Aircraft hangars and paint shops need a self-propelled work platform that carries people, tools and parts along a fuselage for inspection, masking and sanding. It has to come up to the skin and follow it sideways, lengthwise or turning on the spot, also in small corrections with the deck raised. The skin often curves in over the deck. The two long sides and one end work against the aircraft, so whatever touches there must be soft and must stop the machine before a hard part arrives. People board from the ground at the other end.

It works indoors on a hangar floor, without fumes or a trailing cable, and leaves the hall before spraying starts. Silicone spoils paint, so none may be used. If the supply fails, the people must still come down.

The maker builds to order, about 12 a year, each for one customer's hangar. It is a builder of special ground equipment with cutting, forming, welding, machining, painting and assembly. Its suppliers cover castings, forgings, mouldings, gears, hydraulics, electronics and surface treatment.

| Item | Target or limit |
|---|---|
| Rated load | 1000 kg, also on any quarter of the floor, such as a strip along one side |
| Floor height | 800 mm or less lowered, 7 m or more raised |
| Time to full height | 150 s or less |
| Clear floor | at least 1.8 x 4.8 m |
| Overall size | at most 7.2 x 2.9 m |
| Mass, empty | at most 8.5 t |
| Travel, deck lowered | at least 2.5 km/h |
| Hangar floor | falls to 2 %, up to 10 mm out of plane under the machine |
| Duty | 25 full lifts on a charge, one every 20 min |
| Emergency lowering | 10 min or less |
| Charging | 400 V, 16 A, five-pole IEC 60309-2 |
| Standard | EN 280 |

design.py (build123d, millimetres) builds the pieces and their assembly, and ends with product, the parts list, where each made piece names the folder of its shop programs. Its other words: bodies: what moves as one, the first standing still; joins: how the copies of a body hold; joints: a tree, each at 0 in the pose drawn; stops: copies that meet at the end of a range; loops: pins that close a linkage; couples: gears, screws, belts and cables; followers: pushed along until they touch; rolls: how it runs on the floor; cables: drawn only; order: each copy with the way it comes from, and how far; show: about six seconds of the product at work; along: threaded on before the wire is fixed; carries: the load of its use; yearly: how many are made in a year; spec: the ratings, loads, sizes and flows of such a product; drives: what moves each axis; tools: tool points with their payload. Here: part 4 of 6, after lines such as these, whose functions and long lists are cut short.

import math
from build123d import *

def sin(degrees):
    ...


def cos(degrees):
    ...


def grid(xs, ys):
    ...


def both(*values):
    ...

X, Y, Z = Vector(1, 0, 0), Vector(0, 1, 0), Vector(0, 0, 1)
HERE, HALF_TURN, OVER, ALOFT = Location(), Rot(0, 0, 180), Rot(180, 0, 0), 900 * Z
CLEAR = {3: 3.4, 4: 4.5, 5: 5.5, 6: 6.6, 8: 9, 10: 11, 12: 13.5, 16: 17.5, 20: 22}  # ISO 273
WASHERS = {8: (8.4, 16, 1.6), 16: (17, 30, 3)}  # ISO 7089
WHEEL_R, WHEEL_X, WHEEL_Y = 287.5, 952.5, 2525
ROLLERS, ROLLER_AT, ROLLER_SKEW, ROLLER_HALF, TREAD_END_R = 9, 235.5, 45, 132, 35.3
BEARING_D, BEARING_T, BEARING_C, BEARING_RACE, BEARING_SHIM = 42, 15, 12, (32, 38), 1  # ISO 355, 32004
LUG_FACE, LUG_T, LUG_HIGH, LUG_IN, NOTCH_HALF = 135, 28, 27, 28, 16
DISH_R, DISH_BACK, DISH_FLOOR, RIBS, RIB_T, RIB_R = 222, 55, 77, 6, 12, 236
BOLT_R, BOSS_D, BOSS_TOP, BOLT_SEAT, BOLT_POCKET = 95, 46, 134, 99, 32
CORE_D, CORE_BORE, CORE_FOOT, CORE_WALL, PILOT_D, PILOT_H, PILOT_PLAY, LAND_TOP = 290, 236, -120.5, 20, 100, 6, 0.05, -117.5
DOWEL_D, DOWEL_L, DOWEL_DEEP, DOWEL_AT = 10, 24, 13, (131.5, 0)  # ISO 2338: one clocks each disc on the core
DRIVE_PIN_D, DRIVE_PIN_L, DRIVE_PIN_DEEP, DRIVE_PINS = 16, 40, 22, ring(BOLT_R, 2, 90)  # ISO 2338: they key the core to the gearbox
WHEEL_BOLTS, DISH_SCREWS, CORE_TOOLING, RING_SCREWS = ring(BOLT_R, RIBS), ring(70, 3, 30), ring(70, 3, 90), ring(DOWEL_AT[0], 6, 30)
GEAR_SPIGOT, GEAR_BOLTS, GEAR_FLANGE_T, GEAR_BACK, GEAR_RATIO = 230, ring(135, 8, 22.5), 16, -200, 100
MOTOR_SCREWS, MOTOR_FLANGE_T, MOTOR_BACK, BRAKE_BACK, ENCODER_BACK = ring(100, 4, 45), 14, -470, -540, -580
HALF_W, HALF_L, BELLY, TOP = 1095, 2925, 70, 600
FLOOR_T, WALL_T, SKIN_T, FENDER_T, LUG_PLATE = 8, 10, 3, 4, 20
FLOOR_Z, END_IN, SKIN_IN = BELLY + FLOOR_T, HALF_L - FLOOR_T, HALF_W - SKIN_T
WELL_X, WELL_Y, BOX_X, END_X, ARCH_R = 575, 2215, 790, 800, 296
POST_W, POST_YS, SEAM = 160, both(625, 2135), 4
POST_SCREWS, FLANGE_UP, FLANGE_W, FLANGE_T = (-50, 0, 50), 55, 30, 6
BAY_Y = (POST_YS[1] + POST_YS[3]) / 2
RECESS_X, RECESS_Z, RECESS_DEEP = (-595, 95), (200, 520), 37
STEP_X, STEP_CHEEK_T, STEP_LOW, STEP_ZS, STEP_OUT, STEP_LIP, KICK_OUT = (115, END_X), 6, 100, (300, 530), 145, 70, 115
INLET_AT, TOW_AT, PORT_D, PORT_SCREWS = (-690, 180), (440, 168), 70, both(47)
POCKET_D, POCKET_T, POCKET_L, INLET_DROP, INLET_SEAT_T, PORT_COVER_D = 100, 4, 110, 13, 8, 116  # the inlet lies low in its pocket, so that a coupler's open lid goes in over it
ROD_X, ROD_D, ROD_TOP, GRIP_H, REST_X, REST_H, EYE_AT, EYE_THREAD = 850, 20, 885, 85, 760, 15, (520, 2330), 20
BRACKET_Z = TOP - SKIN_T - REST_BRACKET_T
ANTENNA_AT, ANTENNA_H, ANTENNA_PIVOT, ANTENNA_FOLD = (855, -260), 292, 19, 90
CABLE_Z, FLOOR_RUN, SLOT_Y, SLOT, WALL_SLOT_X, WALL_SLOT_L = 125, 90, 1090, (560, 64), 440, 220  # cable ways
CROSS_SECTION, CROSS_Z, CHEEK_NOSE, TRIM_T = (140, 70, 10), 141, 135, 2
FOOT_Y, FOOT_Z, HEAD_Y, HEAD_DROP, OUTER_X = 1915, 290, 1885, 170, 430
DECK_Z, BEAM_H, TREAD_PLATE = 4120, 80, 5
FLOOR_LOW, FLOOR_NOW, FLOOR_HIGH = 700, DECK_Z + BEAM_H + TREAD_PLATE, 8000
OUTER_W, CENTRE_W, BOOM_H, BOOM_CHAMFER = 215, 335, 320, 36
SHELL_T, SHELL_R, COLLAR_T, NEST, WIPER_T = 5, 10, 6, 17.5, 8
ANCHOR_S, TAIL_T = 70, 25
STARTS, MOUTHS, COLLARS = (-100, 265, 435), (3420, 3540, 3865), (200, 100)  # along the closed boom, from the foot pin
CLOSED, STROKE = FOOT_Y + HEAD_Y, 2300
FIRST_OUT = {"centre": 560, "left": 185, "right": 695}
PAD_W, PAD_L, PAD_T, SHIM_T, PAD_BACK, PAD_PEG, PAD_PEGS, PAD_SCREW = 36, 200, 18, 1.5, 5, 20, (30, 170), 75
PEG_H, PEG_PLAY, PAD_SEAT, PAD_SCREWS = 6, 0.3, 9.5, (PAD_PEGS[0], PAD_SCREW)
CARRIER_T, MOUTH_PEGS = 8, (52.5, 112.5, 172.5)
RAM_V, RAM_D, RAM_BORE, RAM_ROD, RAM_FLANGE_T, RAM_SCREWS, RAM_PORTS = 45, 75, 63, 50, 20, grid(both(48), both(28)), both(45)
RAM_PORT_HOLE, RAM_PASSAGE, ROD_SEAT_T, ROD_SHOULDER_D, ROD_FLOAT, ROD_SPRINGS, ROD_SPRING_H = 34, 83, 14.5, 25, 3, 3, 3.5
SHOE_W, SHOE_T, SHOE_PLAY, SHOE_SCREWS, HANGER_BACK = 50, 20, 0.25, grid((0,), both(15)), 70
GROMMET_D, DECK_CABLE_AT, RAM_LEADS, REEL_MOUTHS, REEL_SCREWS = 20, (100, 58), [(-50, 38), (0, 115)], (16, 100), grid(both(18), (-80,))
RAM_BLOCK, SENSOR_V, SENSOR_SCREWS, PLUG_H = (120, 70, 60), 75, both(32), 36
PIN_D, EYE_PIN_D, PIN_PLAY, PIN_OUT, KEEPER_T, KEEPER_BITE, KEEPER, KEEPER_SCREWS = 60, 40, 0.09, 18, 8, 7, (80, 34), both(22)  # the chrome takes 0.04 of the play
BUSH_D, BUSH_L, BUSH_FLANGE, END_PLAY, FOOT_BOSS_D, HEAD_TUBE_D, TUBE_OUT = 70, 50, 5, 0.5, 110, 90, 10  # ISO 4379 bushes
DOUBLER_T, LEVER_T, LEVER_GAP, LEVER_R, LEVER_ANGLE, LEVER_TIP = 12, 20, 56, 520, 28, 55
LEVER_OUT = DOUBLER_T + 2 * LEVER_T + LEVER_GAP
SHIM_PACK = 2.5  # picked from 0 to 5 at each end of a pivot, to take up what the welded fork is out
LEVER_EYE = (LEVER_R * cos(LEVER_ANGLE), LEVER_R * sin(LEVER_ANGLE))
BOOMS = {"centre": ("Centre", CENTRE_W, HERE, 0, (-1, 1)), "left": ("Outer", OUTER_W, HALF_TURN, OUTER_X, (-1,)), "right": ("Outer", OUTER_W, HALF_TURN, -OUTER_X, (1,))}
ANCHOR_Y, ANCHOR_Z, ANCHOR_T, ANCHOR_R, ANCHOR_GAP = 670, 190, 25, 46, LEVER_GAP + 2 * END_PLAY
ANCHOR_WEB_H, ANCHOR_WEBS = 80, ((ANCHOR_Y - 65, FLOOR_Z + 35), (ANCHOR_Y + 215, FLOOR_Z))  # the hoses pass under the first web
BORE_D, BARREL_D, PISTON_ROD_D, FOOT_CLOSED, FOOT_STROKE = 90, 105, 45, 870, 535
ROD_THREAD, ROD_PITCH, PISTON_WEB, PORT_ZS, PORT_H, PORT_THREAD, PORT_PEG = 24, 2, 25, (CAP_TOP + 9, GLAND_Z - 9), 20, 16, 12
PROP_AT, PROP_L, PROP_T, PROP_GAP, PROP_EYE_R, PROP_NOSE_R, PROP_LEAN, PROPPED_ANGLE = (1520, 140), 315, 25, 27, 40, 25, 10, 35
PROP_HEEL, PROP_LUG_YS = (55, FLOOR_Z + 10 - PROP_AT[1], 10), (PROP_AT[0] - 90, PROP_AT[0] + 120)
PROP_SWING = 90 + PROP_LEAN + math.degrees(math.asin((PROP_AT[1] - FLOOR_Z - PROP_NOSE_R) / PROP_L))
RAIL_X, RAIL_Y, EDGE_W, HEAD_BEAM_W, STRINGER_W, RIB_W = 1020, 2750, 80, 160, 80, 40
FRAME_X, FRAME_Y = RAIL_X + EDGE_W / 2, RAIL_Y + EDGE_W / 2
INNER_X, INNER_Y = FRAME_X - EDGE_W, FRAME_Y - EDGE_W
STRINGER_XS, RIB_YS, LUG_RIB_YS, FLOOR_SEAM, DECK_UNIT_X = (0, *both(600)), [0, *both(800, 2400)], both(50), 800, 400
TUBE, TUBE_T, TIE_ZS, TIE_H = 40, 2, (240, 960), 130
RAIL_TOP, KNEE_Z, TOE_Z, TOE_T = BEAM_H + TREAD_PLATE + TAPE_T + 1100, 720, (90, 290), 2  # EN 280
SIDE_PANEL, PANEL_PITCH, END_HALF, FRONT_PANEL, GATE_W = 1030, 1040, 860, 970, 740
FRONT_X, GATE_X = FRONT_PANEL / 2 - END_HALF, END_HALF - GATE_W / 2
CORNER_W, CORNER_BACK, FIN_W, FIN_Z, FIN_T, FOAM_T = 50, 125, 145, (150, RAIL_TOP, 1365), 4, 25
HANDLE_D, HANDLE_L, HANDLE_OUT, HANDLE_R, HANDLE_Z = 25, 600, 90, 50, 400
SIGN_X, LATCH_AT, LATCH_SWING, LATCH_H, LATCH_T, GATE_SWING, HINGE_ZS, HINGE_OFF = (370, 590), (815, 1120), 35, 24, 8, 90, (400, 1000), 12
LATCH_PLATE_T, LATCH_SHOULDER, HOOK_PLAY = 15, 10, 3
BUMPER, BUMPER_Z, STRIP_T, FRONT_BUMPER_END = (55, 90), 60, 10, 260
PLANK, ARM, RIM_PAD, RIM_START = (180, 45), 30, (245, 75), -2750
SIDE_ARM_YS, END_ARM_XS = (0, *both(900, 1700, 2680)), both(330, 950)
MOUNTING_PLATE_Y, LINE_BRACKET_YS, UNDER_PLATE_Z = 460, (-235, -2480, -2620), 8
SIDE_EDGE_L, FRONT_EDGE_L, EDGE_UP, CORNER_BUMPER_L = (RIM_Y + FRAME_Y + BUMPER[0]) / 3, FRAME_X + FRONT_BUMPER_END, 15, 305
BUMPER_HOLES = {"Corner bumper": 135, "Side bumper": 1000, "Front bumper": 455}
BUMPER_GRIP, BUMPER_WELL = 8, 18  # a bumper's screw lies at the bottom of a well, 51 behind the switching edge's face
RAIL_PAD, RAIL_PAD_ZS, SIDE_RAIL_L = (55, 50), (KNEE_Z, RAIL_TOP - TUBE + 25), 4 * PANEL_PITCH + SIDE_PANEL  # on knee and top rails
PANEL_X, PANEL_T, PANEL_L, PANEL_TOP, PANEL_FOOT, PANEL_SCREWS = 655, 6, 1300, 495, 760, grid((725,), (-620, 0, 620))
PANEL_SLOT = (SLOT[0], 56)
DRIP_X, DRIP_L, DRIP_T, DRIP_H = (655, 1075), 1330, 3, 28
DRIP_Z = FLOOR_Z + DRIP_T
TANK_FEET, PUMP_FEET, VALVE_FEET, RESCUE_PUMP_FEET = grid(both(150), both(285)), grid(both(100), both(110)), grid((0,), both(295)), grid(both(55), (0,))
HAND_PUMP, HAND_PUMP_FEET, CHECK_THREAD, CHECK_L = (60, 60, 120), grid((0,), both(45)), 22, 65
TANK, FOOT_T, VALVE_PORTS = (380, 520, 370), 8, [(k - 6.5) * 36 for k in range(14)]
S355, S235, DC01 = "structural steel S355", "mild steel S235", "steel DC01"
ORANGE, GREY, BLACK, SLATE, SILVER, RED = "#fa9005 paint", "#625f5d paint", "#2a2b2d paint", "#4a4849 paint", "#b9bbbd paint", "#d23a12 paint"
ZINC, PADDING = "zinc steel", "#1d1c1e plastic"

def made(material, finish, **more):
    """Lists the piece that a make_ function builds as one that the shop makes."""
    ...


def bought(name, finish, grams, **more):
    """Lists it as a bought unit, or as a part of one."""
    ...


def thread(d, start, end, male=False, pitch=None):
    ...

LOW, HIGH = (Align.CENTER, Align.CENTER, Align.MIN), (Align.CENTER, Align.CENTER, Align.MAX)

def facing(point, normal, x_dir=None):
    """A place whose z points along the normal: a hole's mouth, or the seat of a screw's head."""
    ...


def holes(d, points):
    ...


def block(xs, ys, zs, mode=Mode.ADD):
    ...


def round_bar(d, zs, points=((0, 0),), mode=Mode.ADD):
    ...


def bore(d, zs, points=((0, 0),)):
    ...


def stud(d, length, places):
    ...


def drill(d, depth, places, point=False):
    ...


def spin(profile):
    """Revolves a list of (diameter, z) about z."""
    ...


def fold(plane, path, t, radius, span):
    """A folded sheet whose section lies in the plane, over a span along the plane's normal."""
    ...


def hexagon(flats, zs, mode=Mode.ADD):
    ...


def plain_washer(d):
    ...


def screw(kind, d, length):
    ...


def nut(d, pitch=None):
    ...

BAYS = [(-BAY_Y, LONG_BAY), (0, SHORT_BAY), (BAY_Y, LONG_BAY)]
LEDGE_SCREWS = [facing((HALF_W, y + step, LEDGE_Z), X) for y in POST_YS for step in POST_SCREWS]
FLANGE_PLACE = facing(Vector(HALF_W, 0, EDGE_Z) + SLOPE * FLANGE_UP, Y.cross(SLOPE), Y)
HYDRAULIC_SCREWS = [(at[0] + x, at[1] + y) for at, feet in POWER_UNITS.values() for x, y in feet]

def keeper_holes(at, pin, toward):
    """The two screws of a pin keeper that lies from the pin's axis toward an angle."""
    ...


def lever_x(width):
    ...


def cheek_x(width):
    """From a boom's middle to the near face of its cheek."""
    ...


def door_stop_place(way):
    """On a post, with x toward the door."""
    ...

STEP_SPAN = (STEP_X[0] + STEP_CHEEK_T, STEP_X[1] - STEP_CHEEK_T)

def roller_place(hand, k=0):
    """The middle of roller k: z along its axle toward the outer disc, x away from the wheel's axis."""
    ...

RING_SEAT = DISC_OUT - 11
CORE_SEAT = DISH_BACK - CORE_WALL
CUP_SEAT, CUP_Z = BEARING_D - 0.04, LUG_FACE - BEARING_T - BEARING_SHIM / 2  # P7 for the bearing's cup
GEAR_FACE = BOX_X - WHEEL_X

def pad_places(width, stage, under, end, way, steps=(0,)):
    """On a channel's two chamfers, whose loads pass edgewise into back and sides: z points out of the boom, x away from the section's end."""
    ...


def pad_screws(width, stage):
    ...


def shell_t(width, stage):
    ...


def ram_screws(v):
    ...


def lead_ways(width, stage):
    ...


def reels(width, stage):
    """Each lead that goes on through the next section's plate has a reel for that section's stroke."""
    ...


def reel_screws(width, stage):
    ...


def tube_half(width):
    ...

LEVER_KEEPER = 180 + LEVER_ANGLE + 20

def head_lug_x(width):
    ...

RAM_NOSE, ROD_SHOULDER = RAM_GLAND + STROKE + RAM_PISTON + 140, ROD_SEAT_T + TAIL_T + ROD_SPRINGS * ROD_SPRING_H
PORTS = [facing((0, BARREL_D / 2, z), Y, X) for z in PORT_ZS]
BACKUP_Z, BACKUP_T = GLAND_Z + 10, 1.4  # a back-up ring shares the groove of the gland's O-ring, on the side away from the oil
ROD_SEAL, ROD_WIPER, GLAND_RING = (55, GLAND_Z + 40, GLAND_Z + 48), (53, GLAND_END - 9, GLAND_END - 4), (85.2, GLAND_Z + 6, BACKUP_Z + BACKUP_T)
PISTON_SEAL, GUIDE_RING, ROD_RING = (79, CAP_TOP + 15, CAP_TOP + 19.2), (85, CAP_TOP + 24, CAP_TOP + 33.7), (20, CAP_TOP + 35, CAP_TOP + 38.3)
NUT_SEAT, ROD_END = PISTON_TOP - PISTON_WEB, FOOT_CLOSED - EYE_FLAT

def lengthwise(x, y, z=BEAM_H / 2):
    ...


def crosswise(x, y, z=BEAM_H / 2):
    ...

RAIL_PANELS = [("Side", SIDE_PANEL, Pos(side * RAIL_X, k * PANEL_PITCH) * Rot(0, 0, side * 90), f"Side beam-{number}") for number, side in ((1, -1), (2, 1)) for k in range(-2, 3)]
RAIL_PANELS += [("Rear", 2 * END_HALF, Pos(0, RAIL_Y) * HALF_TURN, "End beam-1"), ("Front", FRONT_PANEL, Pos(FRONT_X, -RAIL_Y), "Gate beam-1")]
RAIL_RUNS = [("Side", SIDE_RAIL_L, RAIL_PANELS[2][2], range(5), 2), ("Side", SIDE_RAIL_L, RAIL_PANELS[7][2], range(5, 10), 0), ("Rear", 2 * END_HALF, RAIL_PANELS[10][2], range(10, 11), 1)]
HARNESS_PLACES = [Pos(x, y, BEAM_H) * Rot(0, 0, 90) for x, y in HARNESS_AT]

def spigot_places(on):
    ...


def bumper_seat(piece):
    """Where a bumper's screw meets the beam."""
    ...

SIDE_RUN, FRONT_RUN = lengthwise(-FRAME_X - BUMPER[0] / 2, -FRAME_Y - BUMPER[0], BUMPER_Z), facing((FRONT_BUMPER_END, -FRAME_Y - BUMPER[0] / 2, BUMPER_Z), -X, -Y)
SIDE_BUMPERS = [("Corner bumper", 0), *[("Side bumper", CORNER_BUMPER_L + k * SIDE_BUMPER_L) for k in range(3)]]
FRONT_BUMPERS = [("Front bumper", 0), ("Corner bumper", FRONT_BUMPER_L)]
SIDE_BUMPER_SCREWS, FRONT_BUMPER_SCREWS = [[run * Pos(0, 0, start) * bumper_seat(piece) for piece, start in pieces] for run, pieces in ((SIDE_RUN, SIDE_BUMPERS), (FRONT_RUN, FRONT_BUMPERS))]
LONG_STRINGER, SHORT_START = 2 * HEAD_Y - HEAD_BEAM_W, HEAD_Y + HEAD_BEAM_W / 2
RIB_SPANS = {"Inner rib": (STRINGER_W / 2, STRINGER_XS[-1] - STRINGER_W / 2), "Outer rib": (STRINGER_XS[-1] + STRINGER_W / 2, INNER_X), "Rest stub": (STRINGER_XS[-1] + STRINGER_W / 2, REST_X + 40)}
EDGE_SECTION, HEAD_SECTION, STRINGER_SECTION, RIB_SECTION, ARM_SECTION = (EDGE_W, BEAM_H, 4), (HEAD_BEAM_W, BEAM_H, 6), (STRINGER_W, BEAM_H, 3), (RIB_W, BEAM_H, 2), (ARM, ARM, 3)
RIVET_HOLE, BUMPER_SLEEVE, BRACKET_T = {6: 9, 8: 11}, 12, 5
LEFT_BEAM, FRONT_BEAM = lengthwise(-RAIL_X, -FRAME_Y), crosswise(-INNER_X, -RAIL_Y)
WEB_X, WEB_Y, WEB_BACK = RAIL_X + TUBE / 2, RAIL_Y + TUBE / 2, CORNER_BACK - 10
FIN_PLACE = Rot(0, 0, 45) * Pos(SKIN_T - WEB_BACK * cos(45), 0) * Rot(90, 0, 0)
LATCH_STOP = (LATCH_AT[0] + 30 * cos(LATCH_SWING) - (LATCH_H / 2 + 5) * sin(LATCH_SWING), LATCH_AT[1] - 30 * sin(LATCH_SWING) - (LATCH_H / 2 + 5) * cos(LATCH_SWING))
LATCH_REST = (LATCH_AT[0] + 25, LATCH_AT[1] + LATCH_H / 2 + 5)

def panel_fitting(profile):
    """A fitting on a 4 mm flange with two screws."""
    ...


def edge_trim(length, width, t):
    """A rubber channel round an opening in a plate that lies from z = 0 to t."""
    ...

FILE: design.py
@bought("rubber grommet strip for 10 plate, 510 long", "black rubber", 24, material="rubber EPDM")
def make_wall_grommet():
    return edge_trim(WALL_SLOT_L, SLOT[1], WALL_T)


@bought("rubber grommet strip for 10 plate, 200 long", "black rubber", 10, material="rubber EPDM")
def make_link_grommet():
    return edge_trim(SLOT[1], SLOT[1], WALL_T)


@bought("rubber grommet strip for 6 plate, 1180 long", "black rubber", 44, material="rubber EPDM")
def make_panel_grommet():
    return edge_trim(*PANEL_SLOT, PANEL_T)


# ---------------------------------------------------------------- hydraulic power unit
@made(S235, BLACK)
def make_drip_tray():
    (x0, x1), half, rim_z, relief = DRIP_X, DRIP_L / 2, FLOOR_Z + DRIP_H, DRIP_T + 6
    with BuildPart() as part:  # its corners are shut with polyurethane sealant
        fold(Plane.XZ, [(x0, rim_z), (x0, FLOOR_Z), (x1, FLOOR_Z), (x1, rim_z)], DRIP_T, 4, (BAY_Y - half + relief, BAY_Y + half - relief))
        fold(Plane.YZ, [(-BAY_Y - half, rim_z), (-BAY_Y - half, FLOOR_Z), (half - BAY_Y, FLOOR_Z), (half - BAY_Y, rim_z)], DRIP_T, 4, (x0 + relief, x1 - relief))
        bore(CLEAR[8], (FLOOR_Z, DRIP_Z), HYDRAULIC_SCREWS)
    return part.part


def base_plate(feet, margin=(15, 15)):
    with BuildSketch(mode=Mode.PRIVATE) as base:
        RectangleRounded(2 * (feet[-1][0] + margin[0]), 2 * (feet[-1][1] + margin[1]), 8)
        holes(CLEAR[8], feet)
    extrude(base.sketch, FOOT_T)


FILTER_AT, TANK_TOP = (-90, 150), FOOT_T + TANK[2]


@bought("steel oil tank 70 l with breather and sight glass", "grey paint", 31000, threads=[thread(6, (FILTER_AT[0] + x, FILTER_AT[1], TANK_TOP), (FILTER_AT[0] + x, FILTER_AT[1], TANK_TOP - 8)) for x in PORT_SCREWS])
def make_oil_tank():
    with BuildPart() as part:
        base_plate(TANK_FEET, (40, 15))
        with BuildSketch(Plane.XY.offset(FOOT_T)):
            RectangleRounded(*TANK[:2], 20)
        extrude(amount=TANK[2])
        with BuildSketch(Plane.XY.offset(FOOT_T)):
            RectangleRounded(TANK[0] - 5, TANK[1] - 5, 18)
        extrude(amount=TANK[2] - 8, mode=Mode.SUBTRACT)
        bore(66, (TANK_TOP - 8, TANK_TOP), [FILTER_AT])
        bore(6, (TANK_TOP - 8, TANK_TOP), [(FILTER_AT[0] + x, FILTER_AT[1]) for x in PORT_SCREWS])
        round_bar(70, (TANK_TOP, TANK_TOP + 50), [(0, -150)])
        block((TANK[0] / 2, TANK[0] / 2 + 12), both(15), (200, 330))
    return part.part


@bought("tank-top return filter 60 l/min, 10 micron", "aluminium", 1100)
def make_return_filter():
    return panel_fitting([(0, -200), (64, -200), (64, 4), (70, 4), (70, 55), (50, 65), (0, 65)])


PUMP_Z, PUMP_FACE, PUMP_SCREWS = 115, -165, both(53)  # SAE A flange
PUMP_PLACE = facing((0, PUMP_FACE, PUMP_Z), -Y, X)
PUMP_PORT = facing((-42, -15, 55), -X)  # ISO 9974 M22 x 1.5


@bought("pump motor 48 V 12000 W, 41 N m at 2800 rpm, S3 15%", "black paint", 50000, threads=[thread(10, (x, PUMP_FACE, PUMP_Z), (x, PUMP_FACE + 22, PUMP_Z)) for x in PUMP_SCREWS])
def make_pump_motor():
    with BuildPart() as part:
        base_plate(PUMP_FEET)
        block(both(55), both(120), (FOOT_T, PUMP_Z))
        stud(170, -2 * PUMP_FACE, [facing((0, PUMP_FACE, PUMP_Z), Y)])
        stud(182, 8, [facing((0, y, PUMP_Z), Y) for y in range(-84, 80, 20)])
        block(both(45), (90, 160), (PUMP_Z, PUMP_Z + 120))
        drill(82.55, 8, [PUMP_PLACE])
        drill(10, 22, [PUMP_PLACE * Pos(x, 0) for x in PUMP_SCREWS])
    return part.part


@bought("gear pump 11 cm3, 250 bar, SAE A, splined", "aluminium", 3800, threads=[thread(CHECK_THREAD, PUMP_PORT.position, PUMP_PORT.position + 16 * X, pitch=1.5)])
def make_gear_pump():
    with BuildPart() as part:
        with BuildSketch():
            SlotOverall(132, 94)
            holes(CLEAR[10], grid(PUMP_SCREWS, (0,)))
        extrude(amount=12)
        with BuildSketch():
            RectangleRounded(84, 100, 20)
        extrude(amount=105)
        round_bar(82.5, (-6, 0))
        drill(CHECK_THREAD, 16, [PUMP_PORT])
    return part.part


@bought("screw-in check valve M22 x 1.5, 350 bar, 50 l/min", ZINC, 260, threads=[thread(CHECK_THREAD, (0, 0, 0), (0, 0, -14), True, 1.5)])
def make_check_valve():
    """Keeps the oil of the rescue pump and the hand pump from running back through the idle gear pump."""
    with BuildPart() as part:
        hexagon(27, (0, CHECK_L - 12))
        round_bar(CHECK_THREAD, (-14, CHECK_L))
        bore(12, (-14, CHECK_L))
    return part.part


@bought("proportional valve bank 24 V, six sections, one with twin ports; reliefs 250 bar for the feet, 160 bar for the telescopes and 100 bar lowering; spring-centred hand levers", "blackened steel", 25000)
def make_valve_bank():
    with BuildPart() as part:
        base_plate(VALVE_FEET, (40, 15))
        block(both(40), both(275), (FOOT_T, 110))
        round_bar(32, (110, 175), grid((0,), VALVE_PORTS[2:]))
        stud(22, 14, [facing((-40, y, CABLE_Z - DRIP_Z), -X) for y in VALVE_PORTS])
        levers = [facing((28, y + 18, 104), X + Z) for y in VALVE_PORTS[2::2]]
        stud(10, 280, levers)
        stud(24, 40, [place * Pos(0, 0, 270) for place in levers])
    return part.part


RESCUE_PUMP_D, RESCUE_PUMP_H = 80, 290


@bought("emergency pump set 24 V 800 W, 3.5 l/min at 100 bar, with start relay, a hold-to-run button wired straight to it, and check valve", "red paint", 6500)
def make_rescue_pump():
    d = RESCUE_PUMP_D
    with BuildPart() as part:
        base_plate(RESCUE_PUMP_FEET, (15, 45))
        spin([(0, FOOT_T), (d, FOOT_T), (d, 90), (d - 16, 90), (d - 16, 110), (d, 110), (d, RESCUE_PUMP_H - 6), (d - 12, RESCUE_PUMP_H), (0, RESCUE_PUMP_H)])
        stud(28, d / 2 + 20, [facing((0, 0, RESCUE_PUMP_H - 40), X - Y)])
    return part.part


@bought("double-acting hand pump 45 cm3, with check valves, 100 bar relief and telescopic lever 600", "red paint", 4200)
def make_hand_pump():
    top = FOOT_T + HAND_PUMP[2]
    with BuildPart() as part:
        base_plate(HAND_PUMP_FEET, (35, 15))
        with Locations((0, 0, FOOT_T)):
            Box(*HAND_PUMP, align=LOW)
        block(both(22), both(16), (top, top + 40))
        round_bar(22, (top, top + 240))
        round_bar(30, (top + 140, top + 245))
    return part.part


# ---------------------------------------------------------------- putting it together
PLACES, BODIES, JOINS, ORDER = {}, {"chassis": []}, [], []
JOINTS, STOPS, LOOPS, COUPLES, FOLLOWERS, DRIVES, CABLES = [], [], [], [], [], [], []


def numbers(vector):
    return [round(v, 6) + 0.0 for v in vector]


class Bench:
    """Where copies are being put: on which body, in which frame, and into which steps of the order."""

    def __init__(self, body, frame=HERE, steps=ORDER):
        self.body, self.frame, self.steps = body, frame, steps

    def at(self, place=HERE, body=None):
        return Bench(body or self.body, self.frame * place, self.steps)

    def aside(self, place=HERE, body=None):
        return Bench(body or self.body, self.frame * place, [])

    def point(self, *point):
        return numbers((self.frame * Pos(*point)).position)

    def way(self, direction):
        return numbers((self.frame * Pos(direction)).position - self.frame.position)

    def copy(self, piece, place=HERE, **joins):
        PLACES.setdefault(piece, []).append(self.frame * place)
        name = f"{piece}-{len(PLACES[piece])}"
        BODIES.setdefault(self.body, []).append(name)
        JOINS.extend([name, other, kind] for kind, others in joins.items() for other in ([others] if isinstance(others, str) else others))
        return name

    def step(self, names, way=Z, travel=100, then=()):
        """'then' lists further moves on the way out, in the product's frame."""
        move = {"path": [self.way(way * travel), *map(numbers, then)]} if then else {"from": self.way(way), "travel": travel}
        self.steps.append({"put": names, **move} if self.steps else {"put": names})
        return names

    def put(self, piece, place=HERE, way=None, travel=100, then=(), **joins):
        """One copy. It comes from along its own z, unless a way is given."""
        return self.step([self.copy(piece, place, **joins)], Plane(place).z_dir if way is None else way, travel, then)[0]

    def put_all(self, piece, places, travel=60, then=(), **joins):
        """Copies that don't touch, in one step for each direction."""
        ways = {}
        for place in places:
            ways.setdefault(tuple(numbers(Plane(place).z_dir)), []).append(self.copy(piece, place, **joins))
        return [name for way, names in ways.items() for name in self.step(names, Vector(way), travel, then)]

    def fit(self, name, group, way=Z, travel=100, then=()):
        """What was built aside goes in."""
        ORDER.append({"group": name, "steps": group.steps})
        self.step(["@" + name], way, travel, then)

    def joint(self, name, kind, moves, axis, **more):
        JOINTS.append({"name": name, "type": kind, "on": self.body, "moves": moves, "at": self.point(0, 0, 0), "axis": self.way(axis), **more})

    def loop(self, other, axis):
        LOOPS.append({"between": [self.body, other], "at": self.point(0, 0, 0), "axis": self.way(axis)})


def slide(bench, name, moves, out, stroke, between):
    """A cylinder's stroke, which ends where its piston meets cap and gland."""
    ends = [round(-out, 3), round(stroke - out, 3)]
    bench.joint(name, "slide", moves, Z, range=ends)
    STOPS.extend({"joint": name, "at": end, "between": between} for end in ends)


def upright(x):
    """For a plate drawn in (y, z) that stands from x toward +x."""
    return facing((x, 0, 0), X, Y)


def standing(y):
    """For a plate drawn in (x, z) that stands from y toward -y."""
    return facing((0, y, 0), -Y, X)


def boom_pose(floor):
    """A boom's angle and its length from pin to pin, for a height of the deck's floor."""
    rise = floor - TREAD_PLATE - BEAM_H - HEAD_DROP - FOOT_Z
    return math.degrees(math.atan2(rise, CLOSED)), math.hypot(rise, CLOSED)


def cylinder_reach(angle):
    """From a foot cylinder's anchor pin to its lever pin, for an angle of the boom."""
    return Vector(0, FOOT_Y - LEVER_R * cos(angle + LEVER_ANGLE) - ANCHOR_Y, FOOT_Z + LEVER_R * sin(angle + LEVER_ANGLE) - ANCHOR_Z)


BOOM_ANGLE, BOOM_LENGTH = boom_pose(FLOOR_NOW)
WHEELS = {"front left": (-1, -1), "front right": (1, -1), "rear left": (-1, 1), "rear right": (1, 1)}
CHASSIS, DECK = Bench("chassis"), Bench("deck", Pos(0, 0, DECK_Z))
SITES = {}  # benches that cables are laid to


def weld_chassis():
    """MAG fillet welds throughout. Afterwards a portable boring bar cuts the bores of each pivot axis in one pass."""
    floor = CHASSIS.put("Well floor", Pos(0, 0, BELLY))
    sides = [CHASSIS, CHASSIS.at(HALF_TURN)]
    floors = [side.put(name, Pos(0, 0, BELLY), weld=floor) for side, name in zip(sides, ("Right floor", "Left floor"))]
    girders = [side.put("Girder", weld=under) for side, under in zip(sides, floors)]
    walls = [end.put("Cross wall", HERE, Y, weld=[floor, *floors, *girders]) for end in sides]
    beams = [end.put("Cross beam", facing((-WELL_X, ANCHOR_Y - CHEEK_NOSE - CROSS_SECTION[0] / 2, CROSS_Z), X, Y), Z, 600, weld=girders) for end in sides]
    for _, width, turn, x, levers in BOOMS.values():
        end = CHASSIS.at(turn)
        for side in levers:
            cheek = end.put("Cheek", upright(x + side * (cheek_x(width) + LUG_PLATE / 2) - LUG_PLATE / 2), Z, 600, weld=[floor, walls[turn is HALF_TURN], beams[turn is HALF_TURN]])
            middle = x + side * lever_x(width)
            far, near = [upright(middle + side * out - ANCHOR_T / 2) for out in both((ANCHOR_GAP + ANCHOR_T) / 2)]
            lug = end.put("Anchor lug", near, Z, 600, weld=[floor, cheek, beams[turn is HALF_TURN]])
            webs = [end.put("Anchor web", facing((middle, *at), Y, Z), Z, 600, weld=lug) for at in ANCHOR_WEBS]
            end.put("Anchor lug", far, Z, 600, weld=[floor, *webs, beams[turn is HALF_TURN]])
            face = x + side * cheek_x(width)
            web = end.put("Strut web", Pos(face - side * PROP_GAP / 2, 0) * standing(PROP_LUG_YS[1] - 10), Z, 600, weld=[floor, cheek])
            end.put("Strut lug", upright(face - side * (PROP_GAP + LUG_PLATE / 2) - LUG_PLATE / 2), Z, 600, weld=[floor, web])
        if x:
            end.put("Foot lug", upright(WELL_X - LUG_PLATE if x > 0 else -WELL_X), Z, 600, weld=[floor, girders[x > 0]])
    for end, xs in zip(sides, ((0, *both(OUTER_X)), both(OUTER_X))):
        end.put_all("Cable duct", [Pos(x, 0, FLOOR_Z) for x in xs], 600, weld=floor)
    on_wall = {wall: [] for wall in walls}
    for side, under, girder, ends in zip(sides, floors, girders, (walls[::-1], walls)):
        bulkheads = [side.put("Bulkhead", Pos(0, y), Z, 600, weld=[under, girder]) for y in POST_YS[:2]]
        for y, carrier in zip(POST_YS, (*bulkheads, *ends)):
            side.put("Post flange", Pos(0, y) * FLANGE_PLACE * Pos(0, 0, -SKIN_T - FLANGE_T), weld=carrier)
        cap = side.put("Girder cap", weld=[girder, *bulkheads])
        brackets = {y: [side.put("Rest bracket", Pos(0, y, BRACKET_Z), weld=[cap, wall])] for y, wall in zip(POST_YS[2:], ends)}
        for wall, bracket in zip(ends, brackets.values()):
            on_wall[wall] += bracket
        sill = side.put("Sill", HERE, X, weld=[*walls, *bulkheads])
        ledge = side.aside()
        ledge.put("Door ledge")
        for y, piece in zip(POST_YS, ("Middle post", "Middle post", "Opposite end post", "End post")):
            ledge.put(piece, Pos(0, y), X, 600, weld=[under, cap, sill, *brackets.get(y, [])])
        ledge.put_all(screw("Button", 8, 12), LEDGE_SCREWS)
        stops = [Pos(0, y - way * (length + POST_W) / 2) * door_stop_place(way) for y, length in BAYS for way in (-1, 1)]
        ledge.put_all("Door stop", [place * Pos(0, 0, -SKIN_T) * OVER for place in stops])
        ledge.put_all(screw("Button", 6, 10), stops)
        side.fit(f"posts of {girder}", ledge, X, 600)
        side.put_all(screw("Button", 6, 8), [Pos(0, y + step) * FLANGE_PLACE for y, step in grid(POST_YS, POST_SCREWS)])
    plates = []
    for end, wall, name, lug_xs in zip(sides, walls, ("Rear plate", "Front plate"), (both(TOW_AT[0]), [-TOW_AT[0]])):
        under = end.put("End floor", Pos(0, 0, BELLY), Y, weld=wall)
        cheeks = [end.put("Wheel plate", Pos(0, WHEEL_Y, WHEEL_R) * upright(x), Z, 600, weld=[under, wall]) for x in (-BOX_X, BOX_X - LUG_PLATE)]
        lugs = [end.put("Lashing lug", upright(x - LUG_PLATE / 2), Z, 600, weld=under) for x in lug_xs]
        plates.append(CHASSIS.put(name, HERE, Vector(end.way(Y)), 150, weld=[under, *cheeks, *lugs]))
        pads = end.put_all("Eye pad", [Pos(x, 0, TOP - WALL_T - LUG_PLATE) for x in both(EYE_AT[0])], weld=wall)
        if name == "Front plate":
            pocket = CHASSIS.aside(POCKET_PLACE)
            tube = pocket.put("Inlet pocket", weld=plates[1])
            pocket.put("Inlet seat", Pos(0, 0, POCKET_L), weld=tube)
            CHASSIS.fit("inlet pocket", pocket, Z, 500)
            pan = CHASSIS.put("Recess pan", HERE, Z, 450, weld=plates[1])
            for x in (RECESS_X[0] - SKIN_T, RECESS_X[1]):
                CHASSIS.put("Recess end", upright(x), Z, 450, weld=[pan, plates[1]])
        top = end.put("End top", weld=[wall, plates[-1], *cheeks, *pads, *on_wall[wall]])
        for hand, way in (("Right", X + Y), ("Left", Y - X)):
            end.put(f"{hand} fender", HERE, way.normalized(), 500, weld=[top, wall])
    cheeks = [CHASSIS.put("Step cheek", upright(x), -Y, weld=plates[1]) for x in (STEP_X[0], STEP_SPAN[1])]
    CHASSIS.put("Kick plate", HERE, -Y, weld=cheeks)
    for z in STEP_ZS:
        CHASSIS.put("Step tread", Pos(0, 0, z), -Y, 200, weld=[plates[1], *cheeks])
    CHASSIS.put("Step hood", weld=[plates[1], *cheeks])

def build_wheel(name, side, end):
    hand = -side * end
    handed = "Right" if hand > 0 else "Left"
    hub = SITES[name] = CHASSIS.at(facing((side * WHEEL_X, end * WHEEL_Y, WHEEL_R), side * X, -Z))
    body, rotor_body = f"{name} wheel", f"{name} rotor"
    drive = hub.aside()
    _, output, sun = drive.step([drive.copy("Gearbox case"), drive.at(body=body).copy("Gearbox output"), drive.at(body=rotor_body).copy("Gearbox sun")])
    stator, rotor, *_ = drive.step([drive.copy("Motor stator"), drive.at(body=rotor_body).copy("Motor rotor"), drive.copy("Motor brake"), drive.copy("Motor encoder")], -Z)  # the shaft slides in with anti-fretting paste and drives by its key; rotor and sun each run in their own bearings
    drive.put_all(screw("Cap", 10, 30), [Pos(x, y, GEAR_BACK - MOTOR_FLANGE_T) * OVER for x, y in MOTOR_SCREWS])
    drive.at(body=body).put_all("Drive pin", [Pos(x, y, CORE_SEAT - DRIVE_PIN_DEEP) for x, y in DRIVE_PINS], press=output)
    hub.fit(f"{name} drive", drive, Z, 800)
    hub.put_all(screw("Cap", 16, 35), [Pos(x, y, GEAR_FACE - LUG_PLATE) * OVER for x, y in GEAR_BOLTS], 700, [end * 60 * Y, ALOFT])
    hub.joint(body, "hinge", body, side * Z)
    hub.joint(rotor_body, "hinge", rotor_body, side * Z)
    COUPLES.append({"follows": rotor_body, "drive": body, "ratio": GEAR_RATIO, "between": [sun, output], "unit": True})
    DRIVES.append({"joint": body, "by": [stator, rotor], "rated": 990, "peak": 2970, "speed": 180, "brake": True})  # 11 and 33 N m x 100 x 0.9

    wheel = hub.aside(body=body)
    pot = wheel.put("Wheel core")
    wheel.put_all("Wheel dowel", [Pos(*DOWEL_AT, z) * turn * Pos(0, 0, -DOWEL_L / 2) for z, turn in ((DISH_BACK, HERE), (CORE_FOOT, OVER))], press=pot)
    wheel.put(f"{handed} outer disc")
    wheel.put_all(screw("Cap", 8, 20), [Pos(x, y, CORE_SEAT + 12) * OVER for x, y in DISH_SCREWS], 200)
    wheel.put(f"{handed} inner disc", OVER)
    wheel.put_all(screw("Cap", 10, 30), [Pos(x, y, -RING_SEAT) * OVER for x, y in RING_SCREWS])
    treads = []
    for k in range(ROLLERS):
        seat, roller_body = wheel.at(roller_place(hand, k)), f"{name} roller {k + 1}"
        roller = seat.aside(Pos(0, 0, -BEARING_SHIM / 2), roller_body)
        core = roller.put("Roller core")
        treads.append(roller.put("Roller tread", overmould=core))
        for turn in (HERE, OVER):
            mouth = roller.at(turn * Pos(0, 0, CUP_Z))
            mouth.step([mouth.copy("Bearing cup", press=core), mouth.at(body=body).copy("Bearing cone")], Z, 30)
        seat.fit(roller_body, roller, X, 150)
        seat.put("Bearing shim", Pos(0, 0, LUG_FACE - BEARING_SHIM), X, 150)
        seat.put("Roller axle", travel=360)
        seat.joint(roller_body, "hinge", roller_body, Z)
    hub.fit(body, wheel, Z, 320)
    # Drawn to 65 kN, a bolt presses its hardened washer on the casting with 140 MPa
    for piece, z in ((plain_washer(16), BOLT_SEAT), (screw("Cap", 16, 90), BOLT_SEAT + WASHERS[16][2])):
        hub.at(body=body).put_all(piece, [Pos(x, y, z) for x, y in WHEEL_BOLTS], 140)
    return [body, *treads]


def fit_pin(bench, piece, place, d, travel, way=Z, then=()):
    """A pin, its keeper, which lies toward the place's x, and the keeper's screws."""
    lug = bench.at(place)
    lug.put(piece, HERE, way, travel, then if way == Z else ())
    lug.put("Pin keeper", Pos(d / 2 - KEEPER_BITE, 0), X, 20, [lug.way(50 * Z), *then])
    lug.put_all(screw("Cap", 10, 25), [Pos(x, y, KEEPER_T) for x, y in keeper_holes((0, 0), d, 0)], 50, then)


def fit_strut(boom, side):
    _, width, turn, x, levers = BOOMS[boom]
    name = f"{boom} strut" + (f" {levers.index(side) + 1}" if len(levers) > 1 else "")
    end = CHASSIS.at(turn)
    pivot = end.at(Pos(x + side * (cheek_x(width) - PROP_GAP / 2), *PROP_AT))
    strut = pivot.at(body=name).put("Service strut", upright(-PROP_T / 2) * Rot(0, 0, PROP_SWING), Z, 600)
    fit_pin(end, "Strut pin", facing((x + side * (cheek_x(width) + LUG_PLATE), *PROP_AT), side * X, Z), EYE_PIN_D, 90, then=[ALOFT])
    ends = [0, round(PROP_SWING, 3)]
    pivot.joint(name, "hinge", name, -X, range=ends, holds_by="hand")
    STOPS.extend({"joint": name, "at": at, "between": [strut, "Well floor-1"]} for at in ends)


def beside(x):
    """For a plate drawn with x along the boom and y toward its back, which stands from x toward -x."""
    return facing((x, 0, 0), -X, Z)


def boss_face(width, levers, side):
    return facing((side * (width / 2 + (LEVER_OUT if side in levers else DOUBLER_T) - SHIM_PACK), 0, 0), side * X)


def weld_section(bench, family, width, stage, levers):
    """Two channels, butt-welded along the neutral line of both sides, with what is welded to them, and the tail pads."""
    name = f"{family} {('base', 'middle', 'top')[stage]}"
    shells = [bench.put(f"{name} shell")]
    back = STARTS[stage] - TAIL_T if stage else ANCHOR_S
    plate = bench.put(f"{name} plate", Pos(0, 0, back), -Y, 400, weld=shells[0])
    if stage == 2:
        bench.put("Ram hanger", Pos(0, RAM_V, back + RAM_NOSE - HANGER_BACK), -Y, 400, weld=shells[0])
    shells.append(bench.put(f"{name} shell", HALF_TURN, -Y, 400, weld=[shells[0], plate]))
    halves = [bench, bench.at(HALF_TURN)]
    if stage < 2:
        collar = halves[0].put(f"{name} collar", HERE, Y, 300, weld=shells[0])
        halves[1].put(f"{name} collar", HERE, Y, 300, weld=[shells[1], collar])
    if stage == 0:
        bosses = []
        for side in (1, -1):
            def lying(out, t):
                return beside(side * (width / 2 + out + t / 2) + t / 2)
            doubler = bench.put("Doubler", lying(0, DOUBLER_T), side * X, weld=shells)
            mouth = boss_face(width, levers, side)
            boss = bench.put("Long boss" if side in levers else "Short boss", mouth, weld=[*shells, doubler])
            bosses.append((mouth, boss))
            if side in levers:
                inner = bench.put("Lever", lying(DOUBLER_T, LEVER_T), side * X, 150, weld=[doubler, boss])
                web = bench.put("Lever web", facing((side * lever_x(width) - LEVER_GAP / 2, 25, 130), Y, Z) * Rot(0, -LEVER_ANGLE, 0), side * X, weld=inner)
                bench.put("Lever", lying(LEVER_OUT - LEVER_T, LEVER_T), side * X, weld=[web, boss])
        for mouth, boss in bosses:
            bench.put("Pivot bush", mouth, press=boss)
        bench.put("Boom box", Pos(0, SENSOR_V, ANCHOR_S) * OVER, travel=250)
        bench.put_all(screw("Cap", 5, 12), [Pos(x, SENSOR_V, ANCHOR_S - 4) * OVER for x in SENSOR_SCREWS], 250)
    if stage == 2:
        tube = bench.put(f"{family} head tube", facing((0, 0, CLOSED), X), travel=350, weld=shells)
        bench.put(f"{family} head cap", Pos(0, 0, MOUTHS[2]), weld=shells)
        if width == CENTRE_W:
            bench.put("Cable gland", Pos(*DECK_CABLE_AT, MOUTHS[2] + SHELL_T))
        bench.put_all("Pivot bush", [facing((side * tube_half(width), 0, CLOSED), side * X) for side in (-1, 1)], press=tube)
    if stage > 0:
        for half in halves:
            half.put_all("Pad shim", pad_places(width, stage, 0, STARTS[stage], Z))
            half.put_all("Tail pad" if shell_t(width, stage - 1) == SHELL_T else "Thin tail pad", pad_places(width, stage, -SHIM_T, STARTS[stage], Z))
            half.put_all(screw("Cap", 5, 16), pad_places(width, stage, -SHIM_T - PAD_SEAT, STARTS[stage], Z, [PAD_SCREW]))
    fitting, seat = ("Lead connector", back) if stage else ("Tail grommet", back + TAIL_T)
    bench.put_all(fitting, [Pos(*at, seat) * OVER for at in lead_ways(width, stage)], 250)
    bench.put_all("Cable reel", [Pos(*at, back + TAIL_T) for at in reels(width, stage)], MOUTHS[stage])
    bench.put_all(screw("Cap", 6, 35), [Pos(*at, back) * OVER for at in reel_screws(width, stage)], 250)
    return name, shells


def fit_mouth_pads(half, width, stage):
    """Each pad is plugged into its carrier, and goes in at the mouth under its shim."""
    way_in = Z, PAD_L + PAD_BACK + 2, [half.way(400 * Y)]
    more = shell_t(width, stage) - SHELL_T
    for place in pad_places(width, stage, SHELL_T + more + SHIM_T, MOUTHS[stage], -Z):
        half.put("Pad shim", place, *way_in)
        pair = half.aside(place)
        pad = pair.put("Thin mouth pad" if more else "Mouth pad", Pos(0, 0, more - PAD_T))
        pair.put("Pad carrier", Pos(0, 0, -CARRIER_T))
        half.fit(f"{pad} on its carrier", pair, *way_in)
    half.put_all(screw("Button", 8, 20), pad_screws(width, stage))


def build_boom(name):
    family, width, turn, x, levers = BOOMS[name]
    foot = CHASSIS.at(turn * facing((x, FOOT_Y, FOOT_Z), (0, -cos(BOOM_ANGLE), sin(BOOM_ANGLE)), X))
    outs = (0, FIRST_OUT[name], BOOM_LENGTH - CLOSED)
    sections = SITES[name] = [foot.aside(Pos(0, 0, out), f"{name} {part}") for out, part in zip(outs, ("base", "middle", "top"))]
    swing = [round(boom_pose(floor)[0] - BOOM_ANGLE, 3) for floor in (FLOOR_LOW, FLOOR_HIGH)]
    foot.joint(f"{name} foot", "hinge", sections[0].body, -X, range=swing)
    rams = {}
    for stage in (2, 1, 0):
        bench = sections[stage]
        pieces, shells = weld_section(bench, family, width, stage, levers)
        if stage > 0:
            v, tail, out = both(RAM_V)[stage - 1], STARTS[stage] - TAIL_T, outs[stage] - outs[stage - 1]
            rams[stage] = bench.step([bench.at(body=sections[stage - 1].body).copy("Stage rod", Pos(0, v, tail - out)), bench.copy("Stage barrel", Pos(0, v, tail))], -Z, 2700)
            bench.put_all(screw("Cap", 10, 40), [Pos(*at, tail - RAM_FLANGE_T) * OVER for at in ram_screws(v)])
        if stage == 1:
            nose = bench.at(Pos(0, v, tail + RAM_NOSE))
            nose.put("Ram shoe", travel=800)
            nose.put_all(screw("Cap", 8, 35), [Pos(*at, SHOE_T) for at in SHOE_SCREWS], 800)
        if stage < 2:
            rod_foot = bench.at(Pos(0, both(RAM_V)[stage], STARTS[1] if stage else ANCHOR_S + TAIL_T))
            rod_foot.put("Rod seat", travel=MOUTHS[stage])
            bench.fit(sections[stage + 1].body, sections[stage + 1], Z, MOUTHS[stage])
            for k in range(ROD_SPRINGS):
                rod_foot.put("Rod spring", Pos(0, 0, -TAIL_T - (k + k % 2) * ROD_SPRING_H) * (HERE if k % 2 else OVER), -Z, 250)
            rod_foot.put("Rod screw", Pos(0, 0, ROD_SEAT_T) * OVER, travel=250)
            for half, shell in zip((bench, bench.at(HALF_TURN)), shells):
                fit_mouth_pads(half, width, stage)
                half.put(f"{pieces} wiper", Pos(0, 0, MOUTHS[stage]), Y, 250, glue=shell)
    for stage in (1, 2):
        slide(sections[stage - 1], f"{name} stage {stage}", sections[stage].body, outs[stage] - outs[stage - 1], STROKE, rams[stage])
        DRIVES.append({"joint": f"{name} stage {stage}", "by": rams[stage], "rated": 46000, "peak": 49800, "speed": 23, "brake": True})  # 63 bore at 150 bar and at its port relief of 160; the brake is a holding valve
    CHASSIS.fit(f"{name} boom", sections[0], Z, 700)
    base = foot.at(body=sections[0].body)
    CHASSIS.step([base.copy("Pivot shim", boss_face(width, levers, side) * Pos(0, 0, BUSH_FLANGE)) for side in (-1, 1)], Z, 600)
    outside = cheek_x(width) + LUG_PLATE
    fit_pin(CHASSIS.at(turn), f"{family} foot pin", facing((x + levers[0] * outside, FOOT_Y, FOOT_Z), levers[0] * X, -Z), PIN_D, 2 * outside + PIN_OUT + 10, -Z, [ALOFT])
    return swing


def build_foot_cylinder(boom, side):
    _, width, turn, x, levers = BOOMS[boom]
    name = f"{boom} cylinder" + (f" {levers.index(side) + 1}" if len(levers) > 1 else "")
    anchor = Vector(x + side * lever_x(width), ANCHOR_Y, ANCHOR_Z)
    reach = cylinder_reach(BOOM_ANGLE)
    out = reach.length - FOOT_CLOSED
    seat = CHASSIS.at(turn * facing(anchor, reach, X))
    barrel = SITES[boom, side] = seat.aside(body=f"{name} barrel")
    rod, head = seat.aside(Pos(0, 0, out), f"{name} rod"), barrel.aside()
    gland = head.put("Gland")
    head.put("Rod seal")
    head.put("Rod wiper")
    head.put("Backup ring", HERE, -Z)
    head.put("Gland ring", Pos(0, 0, (GLAND_RING[1] + BACKUP_Z) / 2), -Z)
    shaft = rod.put("Piston rod")
    eye = rod.put("Cylinder eye", facing((0, 0, FOOT_CLOSED), X, -Z), Z, weld=shaft)
    rod.put("Eye bush", facing((0, 0, FOOT_CLOSED), X), press=eye)
    rod.fit(f"{name} gland", head, -Z, 450)
    rod.put("Rod ring", Pos(0, 0, sum(ROD_RING[1:]) / 2), -Z)
    piston = rod.put("Piston", HERE, -Z)
    rod.steps.append({"put": [rod.copy("Guide ring")], "in_place": "opened"})
    rod.put("Energiser ring", Pos(0, 0, sum(PISTON_SEAL[1:]) / 2), -Z)
    rod.put("Piston seal", HERE, -Z)
    rod.put(nut(ROD_THREAD, ROD_PITCH), Pos(0, 0, NUT_SEAT) * OVER)
    tube = barrel.put("Cylinder barrel")
    barrel.put_all("Port boss", PORTS, weld=tube)
    cap = barrel.put("Cylinder cap", HERE, -Z, weld=tube)
    eye = barrel.put("Cylinder eye", facing((0, 0, 0), X, Z), -Z, weld=cap)
    barrel.put("Eye bush", facing((0, 0, 0), X), press=eye)
    barrel.fit(f"{name} rod", rod, Z, 450)
    barrel.put("Holding valve", PORTS[0] * Pos(0, 0, PORT_H))
    barrel.put("Banjo", PORTS[1] * Pos(0, 0, PORT_H))
    seat.fit(name, barrel, -Y, 400)
    fit_pin(CHASSIS.at(turn), "Anchor pin", facing((x + side * (cheek_x(width) + LUG_PLATE), ANCHOR_Y, ANCHOR_Z), side * X, -Z), EYE_PIN_D, 140, then=[ALOFT])
    tip = beside(side * (width / 2 + LEVER_OUT)) * Pos(*LEVER_EYE) * Rot(0, 0, LEVER_KEEPER) * (OVER if side > 0 else HERE)
    fit_pin(CHASSIS.at(SITES[boom][0].frame, f"{boom} base"), "Lever pin", tip, EYE_PIN_D, 110)
    seat.joint(f"{name} swing", "hinge", barrel.body, X, range=[-5, 1])
    barrel.joint(name, "slide", rod.body, Z, range=[round(-out, 3), round(FOOT_STROKE - out, 3)])
    STOPS.extend([{"joint": name, "at": round(-out, 3), "between": [piston, cap]}, {"joint": name, "at": round(FOOT_STROKE - out, 3), "between": [piston, gland]}])
    rod.at(Pos(0, 0, FOOT_CLOSED)).loop(f"{boom} base", X)
    DRIVES.append({"joint": name, "by": [tube, piston], "rated": 127000, "peak": 159000, "speed": 15, "brake": True})  # 90 bore at 200 and 250 bar; the brake is a holding valve


CORNERS = [Pos(sx * WEB_X, sy * WEB_Y) * Rot(0, 0, 90 * k) for k, (sx, sy) in enumerate(((1, 1), (-1, 1), (-1, -1), (1, -1)))]
STOP_CORNER = CORNERS[2]


def weld_deck():
    deck = DECK.aside()
    heads = [deck.put("Head beam", crosswise(-INNER_X, -HEAD_Y))]
    long = {x: deck.put("Long stringer", lengthwise(x, -LONG_STRINGER / 2), Z, weld=heads[0]) for x in STRINGER_XS}
    heads.append(deck.put("Head beam", HALF_TURN * crosswise(-INNER_X, -HEAD_Y), Z, weld=list(long.values())))
    edges = {side: deck.put("Side beam", turn * LEFT_BEAM, Z, weld=heads) for side, turn in ((-1, HERE), (1, HALF_TURN))}
    ends = {side: deck.put(name, turn * FRONT_BEAM, Z, weld=list(edges.values())) for side, name, turn in ((-1, "Gate beam", HERE), (1, "End beam", HALF_TURN))}
    short = {(end * x, end): deck.put("Short stringer", turn * lengthwise(x, SHORT_START), Z, weld=[head, ends[end]]) for end, turn, head in zip((-1, 1), (HALF_TURN, HERE), heads) for x in STRINGER_XS}
    ribs = {}
    for y in RIB_YS:
        stringers = long if abs(y) < HEAD_Y else {x: short[x, 1 if y > 0 else -1] for x in long}
        for x, side in zip(STRINGER_XS[1:], (-1, 1)):
            for name, welds in (("Inner rib", [stringers[0], stringers[x]]), ("Outer rib", [stringers[x], edges[side]])):
                ribs[name, side, y] = deck.put(name, crosswise(min(side * at for at in RIB_SPANS[name]), y), Z, weld=welds)
    ramp = deck.put("Antenna ramp", Pos(-ANTENNA_AT[0], 0), weld=[ribs["Outer rib", -1, y] for y in (0, RIB_YS[2])])
    FOLLOWERS.append({"joint": "antenna", "between": ["Antenna-1", ramp], "toward": -1})
    deck.put("Cable bar", Pos(0, 0, -BRACKET_T), -Z, weld=ribs["Outer rib", -1, 0])
    for piece, y in (("Mounting plate", MOUNTING_PLATE_Y), *grid(("Line bracket",), LINE_BRACKET_YS)):
        deck.put(piece, Pos(0, y, UNDER_PLATE_Z), -Z, weld=long[0] if abs(y) < HEAD_Y else short[0, -1])
    for name, (side, end) in WHEELS.items():
        stub = deck.put("Rest stub", crosswise(min(side * at for at in RIB_SPANS["Rest stub"]), end * POST_YS[-1]), Z, weld=short[side * STRINGER_XS[-1], end])
        plate = deck.put("Strike plate", Pos(0, end * POST_YS[-1]) * (HERE if side > 0 else HALF_TURN), weld=[stub, edges[side]])
        FOLLOWERS.append({"joint": f"{name} buffer", "between": [BODIES[f"{name} buffer"][-1], plate], "toward": 1})
        deck.put("Beam cap", facing((side * RAIL_X, end * (FRAME_Y - EDGE_SECTION[2]), BEAM_H / 2), end * Y, X), weld=edges[side])
    for _, width, turn, x, _ in BOOMS.values():
        for side in (1, -1):
            middle = x + side * (head_lug_x(width) + LUG_PLATE / 2)
            lug = deck.at(turn).put("Head lug", Pos(0, -HEAD_Y, -HEAD_DROP) * upright(middle - LUG_PLATE / 2), -Z, weld=heads[turn is HALF_TURN])
            for y in LUG_RIB_YS if width == CENTRE_W else ():
                deck.put("Lug rib", facing((middle + side * LUG_PLATE / 2, y - HEAD_Y, 0), -side * Y, side * X), -Z, 250, weld=[lug, heads[0]])
    deck.put_all("Side arm", [crosswise(FRAME_X, y, ARM / 2) for y in SIDE_ARM_YS], weld=edges[1])
    deck.put_all("End arm", [lengthwise(x, FRAME_Y, ARM / 2) for x in END_ARM_XS], weld=ends[1])
    beams, fins = [ends[1], edges[-1], ends[-1], edges[1]], []
    for under in beams:
        deck.put_all("Rail spigot", spigot_places(under), 100, weld=under)
    for under, turn in zip(edges.values(), (HERE, HALF_TURN)):
        deck.at(turn).put_all("Harness block", HARNESS_PLACES, 100, weld=under)
    for k, place in enumerate(CORNERS):
        corner, back = deck.at(place), -CORNER_BACK - TUBE / 2
        posts = [corner.put("Corner post", Pos(back, -TUBE / 2, BEAM_H), weld=beams[k]), corner.put("Corner post", Pos(-TUBE / 2, back, BEAM_H) * Rot(0, 0, 90), weld=beams[k - 1])]
        web = corner.put("Stop web" if place is STOP_CORNER else "Corner web", HERE, (X + Y).normalized(), 200, weld=posts)
        corner.put("Corner cap", Pos(0, 0, RAIL_TOP), weld=posts)
        fins.append(corner.put("Guard fin", FIN_PLACE * Pos(0, 0, -FIN_T / 2), (X + Y).normalized(), 200, weld=web))
    post_x = RAIL_X - CORNER_BACK
    deck.put("Grab handle", facing((post_x, -WEB_Y - SKIN_T, HANDLE_Z), -Y, Z), weld=web)
    deck.put("Latch hook", facing((post_x - FLOOR_T / 2, TUBE / 2 - RAIL_Y, LATCH_AT[1]), X, Y), Y, weld=posts[1])
    DECK.fit("deck frame", deck, Z, 400)
    for name, (family, width, turn, x, _) in BOOMS.items():
        head = DECK.at(turn * Pos(x, -HEAD_Y, -HEAD_DROP))
        top, inward, outside = head.at(body=f"{name} top"), -1 if x > 0 else 1, head_lug_x(width) + LUG_PLATE
        top.step([top.copy("Pivot shim", facing((side * (tube_half(width) + BUSH_FLANGE), 0, 0), side * X)) for side in (-1, 1)], -Z, 300)
        fit_pin(head, f"{family} load pin", facing((inward * outside, 0, 0), inward * X, Z), PIN_D, 2 * outside + 60)
    return fins, posts[1]


def weld_panel(bench, family, width, post_piece):
    top = bench.put(f"{family} top rail", facing((0, 0, RAIL_TOP - TUBE / 2), X, Z))
    posts = [bench.put(post_piece, Pos(side * (width - TUBE) / 2, 0) * turn, side * X, weld=top) for side, turn in ((-1, HALF_TURN), (1, HERE))]
    knee = bench.put(f"{family} knee rail", crosswise(TUBE - width / 2, 0, KNEE_Z), Y, weld=posts)
    return top, posts, knee, bench.put(f"{family} toe board", standing(-TUBE / 2), weld=posts)


def build_gate(hinge_post, corner_post):
    """The gate is set into its opening, and its hinges are welded on there."""
    front, inside = DECK.at(Pos(0, -RAIL_Y)), TUBE / 2
    gate = front.aside(body="gate")
    top, posts, knee, toe = weld_panel(gate.at(Pos(GATE_X, 0)), "Gate", GATE_W, "Gate post")
    gate.put("Gate strut", Pos(SIGN_X[0] - 10, 0, TOE_Z[0] + 20), Y, weld=[knee, toe])
    gate.put("Sign plate", standing(-TUBE / 2), weld=[knee, toe])
    stop = gate.put("Gate stop", standing(inside + LATCH_T), Y, weld=posts[1])
    gate.put("Latch plate", standing(inside + LATCH_PLATE_T), Y, weld=[top, posts[1]])
    front.fit("gate", gate, Y)
    pivot = front.at(Pos((FRONT_X + FRONT_PANEL / 2 + GATE_X - GATE_W / 2) / 2, inside + HINGE_OFF))
    for z in HINGE_ZS:
        hinge = pivot.step([pivot.copy("Hinge base", Pos(0, 0, z), weld=hinge_post), pivot.at(body="gate").copy("Hinge leaf", Pos(0, 0, z), weld=posts[0])], Y)
    pivot.at(Pos(0, 0, HINGE_ZS[0])).joint("gate", "hinge", "gate", Z, range=[0, GATE_SWING], after={"latch": LATCH_SWING}, holds_by="hand")  # let go, its spring hinges shut it
    front.at(body="gate").put("Gate magnet", facing((RAIL_X - CORNER_BACK - 10, inside + LATCH_T, KNEE_Z - 19), Y, X), glue=stop)
    front.at(body="gate").put("Load plate", standing(-inside - TOE_T), glue=toe)
    plate = front.at(Pos(0, inside + LATCH_PLATE_T), "gate")
    axle = plate.at(Pos(LATCH_AT[0], 0, LATCH_AT[1]))
    latch = axle.at(body="latch").put("Gate latch", standing((LATCH_T + LATCH_SHOULDER) / 2), -Z, LATCH_H + 6, [200 * Y])
    axle.put("Latch screw", facing((0, 0, 0), Y))
    rest, peg = plate.put_all(screw("Cap", 6, 8), [facing((x, 0, z), Y) for x, z in (LATCH_REST, LATCH_STOP)])
    axle.joint("latch", "hinge", "latch", Y, range=[0, LATCH_SWING], holds_by="hand")
    STOPS.extend([{"joint": "gate", "at": 0, "between": [stop, corner_post]}, {"joint": "gate", "at": GATE_SWING, "between": hinge},
                  {"joint": "latch", "at": 0, "between": [latch, rest]}, {"joint": "latch", "at": LATCH_SWING, "between": [latch, peg]}])


def pad_rails():
    """Foam and switching edges along the knee and top rails of the three working sides."""
    for family, length, middle, panels, _ in RAIL_RUNS:
        for rail, z in zip(("knee", "top"), RAIL_PAD_ZS):
            pads = []
            for k in panels:
                _, width, place, _ = RAIL_PANELS[k]
                pads.append(DECK.at(place).put(f"{family} rail pad", crosswise(-width / 2, -(TUBE + RAIL_PAD[0]) / 2, z), -Y, glue=f"{family} {rail} rail-{k % 10 + 1}"))
            DECK.at(middle).put(f"{family} rail edge", facing((length / 2, -TUBE / 2 - RAIL_PAD[0], z), -X, -Y), -Y, glue=pads)


def fit_bumpers():
    seats = SIDE_BUMPER_SCREWS + FRONT_BUMPER_SCREWS
    DECK.put_all("Large rivet nut", seats)
    for place, pieces, edge, carrier in ((FRONT_RUN, FRONT_BUMPERS, "Front edge", "Gate beam-1"), (SIDE_RUN, SIDE_BUMPERS, "Side edge", "Side beam-1")):
        run = DECK.at(place)
        pads = [run.put(piece, Pos(0, 0, start), X, glue=carrier) for piece, start in pieces]
        for k, pair in enumerate(zip(pads, pads[1:])):
            run.put(edge, Pos(BUMPER[0] / 2, EDGE_UP, k * SIDE_EDGE_L), X, glue=pair)
    for piece, out in (("Bumper sleeve", 0), (plain_washer(8), BUMPER_GRIP), (screw("Button", 8, 25), BUMPER_GRIP + WASHERS[8][2])):
        DECK.put_all(piece, [seat * Pos(0, 0, out) for seat in seats], 100)
    for piece in BUMPER_HOLES:
        for k, place in enumerate(PLACES[piece], 1):
            Bench("deck", place).put("Bumper cap", bumper_seat(piece) * Pos(0, 0, BUMPER[0]), press=f"{piece}-{k}")
